**Coated glass media bottle, 5 L, with screw cap**

**Who needs it**
Laboratories that mix, steam-sterilise, store and pour culture media and buffers in one vessel. A broken bottle of this size scatters glass and medium over the bench, so they want a coated one.

**Use**
- Holds 5 L of medium, also through a steam cycle at 121 °C.
- Survives a sudden change of 100 K, as when set hot on a wet bench.
- Stored as cold as 0 °C. Closed, it stays tight upside down.
- Opens and closes by gloved hand with no more than 2.5 N m.
- Pours medium at up to 50 °C without drips down the outside; two hands are allowed.
- Shows the contents in half-litre steps over most of the filling, within 5%.
- If it breaks, the fragments stay together.
- Bears ethanol and dilute bleach, and comes apart for washing without tools.
- Not for pressure or vacuum.

**Fits**
- Steriliser compartments 200 mm square and 370 mm high, with the closure set for steam.
- At most 7 kg with 5 L of water.
- Does not tip on a 10° trolley ramp, empty or full.
- Neck to GL45, DIN 168: 45 mm over the thread, 4 mm pitch, one start, right hand, 30 mm bore. Customers' own GL45 caps and filters must screw on; their thread crests leave 42.3 mm free.

**Business**
- 5,000 a year.
- Works cost: 35 euros or less.
- The closure should also serve our smaller bottles with the same neck.

**Our shop**
- We are a small maker of laboratory glassware.
- Our coating booth sprays liquids only; it cannot put powder on glass.

**Design reasoning**

**What the bottle has to bear**

Five litres of water at 20 °C become 5.3 L at 121 °C (5 × 998/942), so the brim volume must exceed that. Full, the bottle weighs about 62 N. Upside down, the cap sees roughly 0.3 m of water, or 0.03 bar. Leaks will come from a poor fit, not from pressure. The harder loads are heat, knocks and the pouring moment.

**Decisions**

1. **A round body, 181 mm across and 336 mm high with its cap.** A square body would use the compartment better, but blown glass reaches the corners last and is thinnest there, where knocks land. Among round bodies, one 200 mm wide would need only about 300 mm of height, yet it would fill the compartment with no play. One 370 mm high could be about 168 mm wide, but its cap would hit the shelf when loosened for steam. The chosen size leaves about 9 mm a side and 30 mm above the loosened cap.

2. **A 45° shoulder and a large heel.** The shoulder drains once the bottle is tilted past 135°; a flatter 30° shoulder would need 150°. The 36 mm heel radius suits blowing and lets fingers under the edge. It leaves a standing ring 109 mm across. The middle of the base is raised 2 mm, so a slight sag there does not make the bottle rock.

3. **Borosilicate glass 3.3, with a 3 mm side wall.** If the skin is chilled by 100 K, its stress is at most αEΔT/(1−ν) = 3.3e-6 × 63,000 × 100 / 0.8 = 26 MPa. Soda-lime glass would see about 80 MPa. The glass thickens to 4 mm in the shoulder, 4.5 mm in the base and 5.8 mm in the neck. Another 2 mm all over the inside would add about 0.7 kg (0.16 m² × 2 mm × 2.23 g/cm³) and reach the mass limit. It would also cut the brim volume from 5.4 to 5.1 L, too little for hot medium. The price of the thin wall is less reserve against knocks.

4. **No handle.** With the full bottle tilted 60°, its weight gives about 10 N m about a hand at the neck (62 N × 0.18 m × sin 60°). That is too much for one wrist, so the second hand raises the base. A handle would add a part and a joint on hot glass, against the cost aim.

5. **A fluoropolymer skin to hold fragments.** Plasticised PVC softens in steam. ETFE bears steam, ethanol and bleach, and the scale shows through it. It is 0.2 mm thick and wraps base, body, shoulder and neck up to the rim; only rim and bore stay bare. If it ended below the cap, nothing would hold the neck's fragments. On a 42 mm glass core it would measure 42.4 mm and jam in caps that leave 42.3 mm free. The glass core is therefore 41.6 mm, which makes 42.0 mm over the film (41.6 + 2 × 0.2). Collar, thread and lip are also 0.2 mm a side smaller in the glass. The booth decides how it goes on: a primer and two wet coats of 0.1 mm, each fused. Whether sprayed ETFE builds up that thickly and stays clear is to be tried.

6. **A fired enamel scale.** Cut marks would start cracks. Seven ticks, 0.9 mm wide and about 41 mm long, mark 1000 to 4000 mL. They stand 21 mm apart, from 51 to 176 mm above the bench, at heights worked out from the inside shape. A 500 mL tick would fall on the heel, and a 4500 mL tick would lie about 1 mm from the shoulder bend, so both are left out. The lowest tick is not the first half litre, so bare ticks could be miscounted. Digits 9 mm high therefore number the whole litres 1 to 4, left of the ticks, with an L above them.

7. **A one-piece cap that seals with its own lip.** A separate liner would be one more part to buy, fit and wash behind. A plain ceiling pressed on glass would need a hard turn to seal. Instead, a thin plug lip, 5 mm long, presses 0.25 mm a side into the 30 mm bore. It meets the flared mouth in the last third of a turn. A narrow seat then lands on the rim as stop and second seal. Cooling from 20 to 0 °C takes less than 0.05 mm of the squeeze.

8. **One turn open is the steam setting.** The lip's tip sits 3.5 mm below the rim when shut. One turn lifts it 4 mm, so it clears the rim by 0.5 mm and gas leaves along the thread. There are still 7 mm of thread engaged. The cap lifts off after 2.75 turns.

9. **A separate pouring ring.** A glass rim must be rounded, so the last drop clings and runs down. A sharp glass edge would chip. A moulded ring can carry an edge only 0.2 mm wide. Its dished top rises 1 mm from the rim to that edge, so the last drop runs back. At 41.3 mm across it passes the 42.3 mm thread crests of any GL45 cap.

10. **The ring snaps over a barrel-shaped glass lip.** Glue would stop it coming off for washing. A bead at the foot of its 0.45 mm skirt stretches 0.5 mm a side (2.7%) over the lip, then grips the groove below by 0.25 mm a side. A cone at the top of its bore wedges on the lip and stops it. The foot ends 2.1 mm above the ledge, enough for a thumbnail.

11. **Polypropylene for cap and ring.** It bears 121 °C and both cleaning agents, and it is springy enough for lip and bead. HDPE melts near 130 °C, which leaves too little margin.

**Making**

- Bottle: blown in a split iron mould. The neck tooling forms thread, groove and bore. The model shows the neck over its film, so the tooling makes the outside there 0.2 mm smaller all round. The bottle is then annealed. This asks for a round shape, large radii and a wall that changes gently.
- Scale: screen-printed on the straight wall and fired before coating, since enamel firing would destroy the film.
- Cap: injection moulded, gated in a dimple in the top. The thread runs out at the ceiling so the core can unscrew. The outside has 1° of draft.
- Ring: injection moulded between two jaws. Once they open, only the bead is stripped over the core, with 3.2% stretch (0.6/18.75).
- At 5,000 a year the two plastic moulds are easier to pay for if they also serve the smaller bottles.

No finished parts are bought; the glass, resins, enamel and coating are.

**Assembly**

1. Blow, anneal and inspect the bottle.
2. Print and fire the scale.
3. Mask rim and bore, coat, fuse and unmask.
4. Press the ring on, pouring edge up, until it snaps.
5. Screw on the cap and leak-test samples upside down.

**Check against the brief**

- 5 L through steam: met at nominal size, 5.4 L to the brim against 5.3 L hot. The margin is thin: about 0.75 mm more glass all over the inside would use it up (0.12 L / 0.16 m²). The wall's limits are to be set to suit, and the brim volume of blown samples is to be tested, as is boiling over.
- Compartment: met, 181.5 mm over film and scale, 340 mm high with the cap one turn loose.
- Mass: met, 6.3 kg with water; the film adds less than 0.1 kg.
- 10° ramp: met. The empty bottle tips at about 22° (54 mm standing radius, centre of mass near 131 mm), the full one a little later.
- GL45 neck: thread and bore met in nominal sizes, the thread over its film; gauges confirm production after coating. The core clears customers' caps by 0.15 mm a side, which the tolerances of glass and film must share. A customer's cap or filter with a flat seal would land on the pouring ring, 1 mm above the rim, so the ring must come off first. Whether that will do is to be asked of the buyer; if not, the ring must be lower.
- Tight upside down and at 0 °C: to be tested.
- Torque of 2.5 N m: to be tested. Estimates are 1.3 N m to open and 1.8 N m to close.
- Clean pouring at 50 °C: to be tested. The bead keeps about 0.17 mm a side of grip.
- Scale within 5%: to be tested on blown samples. At 1000 mL the limit is only 2 mm of level. Half-litre steps: met over 3 of the 5 litres.
- 121 °C: met by the materials; polypropylene melts near 160 °C, ETFE near 260 °C. The 100 K shock is to be tested.
- Fragments held: to be tested, at the neck as well as below it, with the film's adhesion after repeated steam. The fit of caps and ring over the film and the film's wear under the cap are to be tested.
- Ethanol and bleach: met by the choice of materials.
- Washing without tools: to be tested. The ring needs an estimated 70 N on and 58 N off, and more when lip and ring are at their limits.
- Closure for smaller bottles: not shown beyond the GL45 thread. The cap also needs this flared mouth, and the ring this lip and groove; the smaller necks are to be checked for them, and changed where they differ.
- 5,000 a year: suits one bottle mould and, if the smaller necks match, shared plastic moulds.
- 35 euros: not costed; blowing, coating and the share of the moulds are to be priced before release. The round body, unlined cap and lack of a handle serve it.

Two limits belong in the instructions. At 121 °C the ring grows about 0.28 mm a side and loses its grip, though 0.22 mm of catch keeps it on, so the bottle must cool before pouring. The loosened cap is the only steam relief; a cap left tight gives none. The bottle could then burst, so the cap must be opened one turn before steaming and stay so until the bottle has cooled. The buyer has yet to say whether an instruction is enough; otherwise the cap needs a relief valve.

design.py (build123d, millimetres) builds the pieces and their assembly, and ends with product, the parts list, where each made piece names the folder of its shop programs. Its other words: bodies: what moves as one, the first standing still; joints: a tree, each at 0 in the pose drawn; after: joints that move first; holds_by: the pair that keeps a setting, or hand, or load; flexible: thin and springy; stops: copies that meet at the end of a range; order: each copy with the way it comes from, and how far; show: about six seconds of the product at work; comes_out: pulls right out; bends: pressed aside as the other moves; yearly: how many are made in a year; spec: the ratings, loads, sizes and flows of such a product; fills: oil, gas, sand, potting or vacuum in a vessel, not drawn.

FILE: design.py
import math

from build123d import *


DIAMETER, HEIGHT = 181, 336
THREAD_D, PITCH, BORE = 45, 4, 30  # GL45 to DIN 168, right hand

# Cap, measured from its mouth
CAP_H, CAP_D, CAP_EDGE, DRAFT = 25.5, 49, 0.6, 1
BAND_D, BAND_H = 52.5, 5.5
RIBS, RIB_R, RIB_H = 36, 1.3, 0.9
CAP_TOP, CAP_MOUTH_D, ROOT_R = 2, 47, 0.4
SEAT_D, SEAT_W, SEAT_H = 34.5, 0.8, 1.5  # lands on the glass rim: the stop and the second seal
SEAL_PRESS, SEAL_H, SEAL_LEAD = 0.25, 4.2, 0.8  # plug lip: squeeze a side in the bore, depth of its crest under the ceiling, lead-in
SEAL_ROOT, SEAL_WALL, SEAL_TIP = 0.7, 0.55, 0.35  # its thickness at root, crest and tip
DIMPLE_D, DIMPLE_H = 5, 0.4  # sinks the gate mark
CEILING = CAP_H - CAP_TOP
CAP_THREAD = (3.5, CEILING)  # runs out at the ceiling, so that the core unscrews
CAP_Z = HEIGHT - CAP_H

# Bottle, measured from the bench
HEEL_R, BLEND_R = 36, 20
SHOULDER_Z, SHOULDER_ANGLE = 206.5, 45
NECK_D, FLARE_D, FLARE_Z = 41.6, 49, 300  # the neck's core in bare glass
COLLAR_D, COLLAR_Z, COLLAR_H = 47.5, 304, 2.5
WALL, BASE, SHOULDER_WALL = 3, 4.5, 4
MOUTH_FLARE, MOUTH_H, RIM_R = 0.6, 2.5, 0.5  # the cone that leads the plug into the bore, and the rim's edges
FILM, FILM_Z = 0.2, CAP_Z + CEILING - SEAT_H  # the ETFE safety film ends at the rim; from FLARE_Z up the bottle is drawn over it, and the glass is that much smaller
PUNT_D = 76
RELIEF_W, RELIEF_H = 4, 1  # two ring steps lift the middle of the base
LIP_D, LIP_H, LIP_TAPER, LIP_BLEND = 38.1, 6.5, 0.55, 6  # barrel-shaped seat of the pouring ring, its width in bare glass
LIP_CREST = (1.7, 3)  # under the rim
GROOVE_DEPTH, GROOVE_RAMP = 0.25, 1.2  # the bead of the ring grips and seals just below the ramp, and a thumbnail gets under its foot
RIM_Z = CAP_Z + CEILING - SEAT_H
LEDGE_Z = RIM_Z - LIP_H
NECK_THREAD = (CAP_Z + 2.5, LEDGE_Z - 1)

# Volume scale: fired enamel on the unbroken wall
MARKS_ML = range(1000, 4001, 500)
TICK_ANGLE, TICK_W, ENAMEL = 26, 0.9, 0.05
SIGN_X, UNIT_RISE = -8, 14  # left edge of the numbers beside the ticks; the unit's height above the top tick
SIGNS = {  # stencil strokes: left, low, width, height
    "1": [(4.1, -4.5, 0.9, 9)],
    "2": [(0, 3.6, 3.8, 0.9), (4.1, -0.45, 0.9, 4.95), (1.2, -0.45, 2.6, 0.9), (0, -4.5, 0.9, 4.95), (1.2, -4.5, 3.8, 0.9)],
    "3": [(4.1, -4.5, 0.9, 9), (0, 3.6, 3.8, 0.9), (0, -0.45, 3.8, 0.9), (0, -4.5, 3.8, 0.9)],
    "4": [(4.1, -4.5, 0.9, 9), (0, 0.75, 0.9, 3.75), (0, -0.45, 3.8, 0.9)],
    "L": [(0, -4.5, 0.9, 9), (1.2, -4.5, 3.8, 0.9)],
}

# Pouring ring, measured from its foot
RING_D, RING_H, RING_SKIRT, RING_WALL = 41.3, 5.4, 4.4, 0.45  # a thin hoop that springs over the lip and passes the cap's thread
RING_CATCH, RING_BEAD_H, RING_PLAY = 0.5, 1.8, 0.1  # the bead at its foot, and its room round the lip's crest
RING_BORE, RING_EDGE = 37.2, 0.4  # the top of its bore wedges on the lip, level with the rim; land of the pouring edge
RING_Z = RIM_Z - RING_SKIRT

# Half sections: radius, height, and the radius that rounds this corner
body_r, neck_r, bore_r, thread_r, lip_r, punt_r = (d / 2 for d in (DIAMETER, NECK_D + 2 * FILM, BORE, THREAD_D, LIP_D + 2 * FILM, PUNT_D))
room_r = body_r - WALL
lean = (CAP_H - BAND_H) * math.tan(math.radians(DRAFT))


def shoulder(r, depth=0):
    """The point at radius r on the shoulder's cone, or at a depth under it."""
    angle = math.radians(SHOULDER_ANGLE)
    return r, SHOULDER_Z + (body_r - r) * math.tan(angle) - depth / math.cos(angle)


BOTTLE_OUTSIDE = [
    (0, 2 * RELIEF_H), (punt_r, 2 * RELIEF_H, 6), (punt_r + RELIEF_W, RELIEF_H, 6),  # base
    (punt_r + 2 * RELIEF_W, RELIEF_H, 6), (punt_r + 3 * RELIEF_W, 0, 6),
    (body_r, 0, HEEL_R), (*shoulder(body_r), BLEND_R), (*shoulder(FLARE_D / 2), BLEND_R), (neck_r, FLARE_Z, BLEND_R),  # body
    (neck_r, COLLAR_Z - 0.5, 1.5), (COLLAR_D / 2, COLLAR_Z, 1.2), (COLLAR_D / 2, COLLAR_Z + COLLAR_H, 1.2),  # collar
    (thread_r, COLLAR_Z + COLLAR_H + 0.8, 1), (neck_r, CAP_Z - 0.5, 2),
    (neck_r, NECK_THREAD[0] - 1.5, 1), (thread_r, NECK_THREAD[0]), (thread_r, NECK_THREAD[1]), (neck_r, LEDGE_Z, 1),  # thread
    (lip_r - GROOVE_DEPTH, LEDGE_Z, 1), (lip_r - GROOVE_DEPTH, RIM_Z - LIP_CREST[1] - GROOVE_RAMP, 2),  # groove
    (lip_r, RIM_Z - LIP_CREST[1], 2.5), (lip_r, RIM_Z - LIP_CREST[0], LIP_BLEND), (lip_r - LIP_TAPER, RIM_Z, RIM_R), (0, RIM_Z),  # lip
]
BOTTLE_ROOM = [
    (0, BASE + 2 * RELIEF_H), (punt_r, BASE + 2 * RELIEF_H, BLEND_R), (punt_r + 3 * RELIEF_W, BASE, BLEND_R),  # floor
    (room_r, BASE, HEEL_R - BASE), (*shoulder(room_r, SHOULDER_WALL), BLEND_R),
    (*shoulder(FLARE_D / 2 - SHOULDER_WALL, SHOULDER_WALL), BLEND_R + SHOULDER_WALL), (bore_r, CAP_Z, BLEND_R),
    (bore_r, RIM_Z - MOUTH_H, 1.5), (bore_r + MOUTH_FLARE, RIM_Z, RIM_R), (SEAT_D / 2, RIM_Z), (SEAT_D / 2, RIM_Z + 1), (0, RIM_Z + 1),  # mouth
]
CAP_OUTSIDE = [
    (0, 0), (BAND_D / 2, 0), (BAND_D / 2 - 0.1, BAND_H, 0.5), (CAP_D / 2, BAND_H),
    (CAP_D / 2 - lean, CAP_H, CAP_EDGE), (DIMPLE_D / 2, CAP_H), (DIMPLE_D / 2 - 1, CAP_H - DIMPLE_H), (0, CAP_H - DIMPLE_H),
]
RIB = [(0, 0), (RIB_R, 0), (RIB_R, CAP_H - BAND_H + 0.8, RIB_R - 0.2), (0, CAP_H - BAND_H + 0.8)]
seal_r, seat_in, seat_out = bore_r + SEAL_PRESS, (SEAT_D - SEAT_W) / 2, (SEAT_D + SEAT_W) / 2
seal_z, tip_z = CEILING - SEAL_H, CEILING - SEAL_H - SEAL_LEAD
CAP_ROOM = [
    (0, 0), (CAP_MOUTH_D / 2 + 0.5, 0), (CAP_MOUTH_D / 2, CAP_THREAD[0] - 1),  # mouth
    (thread_r, CAP_THREAD[0]), (thread_r, CEILING, 2 * ROOT_R),  # thread
    (seat_out + 0.1, CEILING, ROOT_R), (seat_out, CEILING - SEAT_H), (seat_in, CEILING - SEAT_H), (seat_in - 0.1, CEILING, ROOT_R),  # seat
    (seal_r + 0.05, CEILING, ROOT_R), (seal_r, seal_z, 1), (seal_r - SEAL_WALL + SEAL_TIP, tip_z),  # plug lip
    (seal_r - SEAL_WALL, tip_z), (seal_r + 0.05 - SEAL_ROOT, CEILING, ROOT_R), (0, CEILING),
]
bead_r, hollow_r = lip_r - RING_CATCH, lip_r + RING_PLAY
ring_r = hollow_r + RING_WALL
RING_OUTSIDE = [
    (0, 0), (bead_r + RING_WALL, 0), (ring_r, RING_BEAD_H, 2), (ring_r, RING_SKIRT - 0.2, 1),  # skirt
    (RING_D / 2, RING_H - RING_EDGE), (RING_D / 2, RING_H), (0, RING_H),  # pouring edge
]
RING_ROOM = [
    (0, 0), (bead_r + 0.05, 0), (bead_r, 0.2), (hollow_r, RING_BEAD_H, 1.5),  # bead
    (hollow_r, RING_SKIRT - LIP_CREST[0], 1.5), (RING_BORE / 2, RING_SKIRT),  # cone that seals on the lip
    (RING_D / 2 - 0.2, RING_H), (0, RING_H),  # dished top
]


def revolved(section):
    """The solid that a half section sweeps about Z."""
    with BuildPart() as solid:
        with BuildSketch(Plane.XZ) as sketch:
            with BuildLine():
                Polyline([corner[:2] for corner in section], close=True)
            make_face()
            for r, z, radius in (corner for corner in section if len(corner) == 3):
                fillet(sketch.vertices().sort_by_distance((r, z, 0))[0], radius)
        revolve(axis=Axis.Z)
    return solid.part


def mark_heights():
    """The levels at which the bottle holds the volumes of its scale."""
    level = SHOULDER_Z / 2
    held = split(revolved(BOTTLE_ROOM), Plane.XY.offset(level), Keep.BOTTOM).volume
    return [round(level + (1000 * ml - held) / (math.pi * room_r**2), 1) for ml in MARKS_ML]


def number_strokes(marks):
    """The enamel strokes that number the whole litres, with the unit above them."""
    strokes = []
    for sign, level in zip("1234L", [*marks[::2], marks[-1] + UNIT_RISE]):
        for left, low, width, height in SIGNS[sign]:
            with BuildPart() as stroke:
                with BuildSketch(Plane.YZ):
                    with Locations((-body_r, level + low + height / 2)):
                        Rectangle(2 * ENAMEL, height)
                revolve(axis=Axis.Z, revolution_arc=math.degrees(width / body_r))
            strokes.append(Rot(0, 0, math.degrees((SIGN_X + left) / body_r)) * stroke.part)
    return strokes


def make_bottle():
    marks = mark_heights()
    numbers = number_strokes(marks)
    with BuildPart() as bottle:
        add(revolved(BOTTLE_OUTSIDE), rotation=(0, 0, 90))  # seam at the back
        add(revolved(BOTTLE_ROOM), mode=Mode.SUBTRACT)
        with BuildSketch(Plane.YZ):  # ticks
            with Locations([(-body_r, z) for z in marks]):
                Rectangle(2 * ENAMEL, TICK_W)
        revolve(axis=Axis.Z, revolution_arc=TICK_ANGLE)
        with BuildSketch(Plane.YZ):  # the line that joins them
            with Locations((-body_r, (marks[0] + marks[-1]) / 2)):
                Rectangle(2 * ENAMEL, marks[-1] - marks[0] + TICK_W)
        revolve(axis=-Axis.Z, revolution_arc=math.degrees(TICK_W / body_r))
        for stroke in numbers:
            add(stroke)
    return bottle.part


def make_cap():
    rib = Rot(0, -DRAFT, 0) * revolved(RIB)
    with BuildPart() as cap:
        add(revolved(CAP_OUTSIDE))
        with Locations((0, 0, BAND_H - 1)), PolarLocations(CAP_D / 2 + RIB_H - RIB_R, RIBS):
            add(rib)
        add(revolved(CAP_ROOM), mode=Mode.SUBTRACT)
    return cap.part


def make_pouring_ring():
    with BuildPart() as ring:
        add(revolved(RING_OUTSIDE))
        add(revolved(RING_ROOM), mode=Mode.SUBTRACT)
    return ring.part


def gl45(male, span):
    return [{"male": male, "d": THREAD_D, "pitch": PITCH, "from": [0, 0, span[0]], "to": [0, 0, span[1]]}]


if __name__ == "__main__":
    assembly = Compound(children=[
        Location((0, 0, 0)) * make_bottle(),  # Bottle-1
        Location((0, 0, RING_Z)) * make_pouring_ring(),  # Pouring ring-1
        Location((0, 0, CAP_Z)) * make_cap(),  # Cap-1
    ])

UP = [0, 0, 1]
FREE = 360 * (NECK_THREAD[1] - CAP_Z - CAP_THREAD[0]) / PITCH  # degrees until the thread lets go and the cap lifts straight off
PLUG = [[15, 1000], [60, 600], [120, 10]]  # N mm by degrees open, as the lip slides in the mouth
UNSEAT = [[0, 1300], *PLUG]
ON_BOTTLE = {"grip": "Bottle-1", "at": [neck_r, 0, FLARE_Z], "by": ["weight"], "source": "worked"}
ON_CAP = {"joint": "cap", "grip": "Cap-1", "at": [CAP_D / 2, 0, CAP_Z + 15], "hold": "Bottle-1", "by": [["Cap-1", "Bottle-1"]], "source": "worked"}
ON_RING = {"joint": "ring", "grip": "Pouring ring-1", "at": [ring_r, 0, RIM_Z - 1], "hold": "Bottle-1", "by": [["Pouring ring-1", "Bottle-1"]], "source": "worked"}

product = {
    "name": "Coated glass screw-cap media bottle, 5000 mL",
    "yearly": 5000,
    "pieces": {
        "Bottle": {"folder": "bottle", "material": "borosilicate glass 3.3", "finish": "#9fb4cc clear glass", "threads": gl45(True, NECK_THREAD)},  # the glass is colourless; the tint is that of its ETFE film
        "Pouring ring": {"folder": "pouring_ring", "material": "PP medical", "finish": "white plastic", "flexible": True},
        "Cap": {"folder": "cap", "material": "PP medical", "finish": "#2468c0 plastic", "threads": gl45(False, CAP_THREAD)},
    },
    "bodies": {"bottle": ["Bottle-1"], "ring": ["Pouring ring-1"], "cap": ["Cap-1"]},
    "joints": [
        {"name": "cap", "type": "screw", "on": "bottle", "moves": "cap", "at": [0, 0, CAP_Z], "axis": UP, "pitch": PITCH,
         "range": [0, FREE], "comes_out": True, "holds_by": ["Cap-1", "Bottle-1"]},
        {"name": "ring", "type": "slide", "on": "bottle", "moves": "ring", "at": [0, 0, RING_Z], "axis": UP,
         "range": [0, RING_SKIRT], "after": {"cap": FREE}, "comes_out": True, "holds_by": ["Pouring ring-1", "Bottle-1"]},
    ],
    "stops": [{"joint": "cap", "at": 0, "between": ["Cap-1", "Bottle-1"]}, {"joint": "ring", "at": 0, "between": ["Pouring ring-1", "Bottle-1"]}],
    "bends": [["Pouring ring-1", "Bottle-1"]],
    "order": [
        {"put": ["Bottle-1"]},
        {"put": ["Pouring ring-1"], "from": UP, "travel": 15},
        {"put": ["Cap-1"], "from": UP, "travel": 30},
    ],
    "show": [{"move": {"cap": angle}, "seconds": 3} for angle in (FREE, 0)],
    "fills": [{"in": "Bottle-1", "of": "water", "litres": 5}],
    "spec": {
        "size": [DIAMETER, DIAMETER, HEIGHT],
        "grams": 6300,  # with its 5 litres of water
        "flows": [{"of": "water", "bar": 0.03, "in": [0, 0, FLARE_Z], "out": [0, 0, HEIGHT + 5], "open": {"cap": FREE}, "shut": {"cap": 0}, "bore": BORE}],
        "mates": [["Bottle-1", "GL45 neck"], ["Cap-1", "GL45 cap"]],
        "wetted": ["Bottle-1", "Pouring ring-1", "Cap-1"],
        "meets": ["water", "ethanol", "bleach", "autoclave"],
        "range_c": [0, 121],  # in steam only with the cap one turn loose
        "acts": [
            {"act": "lift", **ON_BOTTLE, "curve": [[0, 0], [2, 62], [100, 62]]},
            {"act": "screw cap open", **ON_CAP, "from": 0, "to": FREE, "curve": [*UNSEAT, [FREE, 5]]},
            {"act": "take the unscrewed cap straight off", "grip": "Cap-1", "at": ON_CAP["at"], "hold": "Bottle-1", "by": ["weight"], "source": "worked",
             "curve": [[0, 0.12], [CAP_H, 0.12]]},
            {"act": "pour with two hands", **ON_BOTTLE, "curve": [[0, 0], [25, 4700], [45, 7800], [60, 9600], [90, 5800], [135, 1500]]},  # N mm about the hand at the neck
            {"act": "screw cap close", **ON_CAP, "from": FREE, "to": 0, "curve": [[FREE, 5], *PLUG[::-1], [0, 1800]]},
            {"act": "loosen screw cap one turn for steam", **ON_CAP, "from": 0, "to": 360, "curve": [*UNSEAT, [360, 5]]},
            {"act": "pull pouring ring off", **ON_RING, "from": 0, "to": RING_SKIRT, "curve": [[0, 16], [0.5, 45], [1, 58], [2, 32], [3.3, 0], [RING_SKIRT, 0]]},
            {"act": "press pouring ring on", **ON_RING, "from": RING_SKIRT, "to": 0, "curve": [[RING_SKIRT, 0], [4.1, 0], [3.3, 60], [2.7, 70], [1.7, 48], [1.1, 15], [0.3, 7], [0, 69]]},
        ],
    },
}
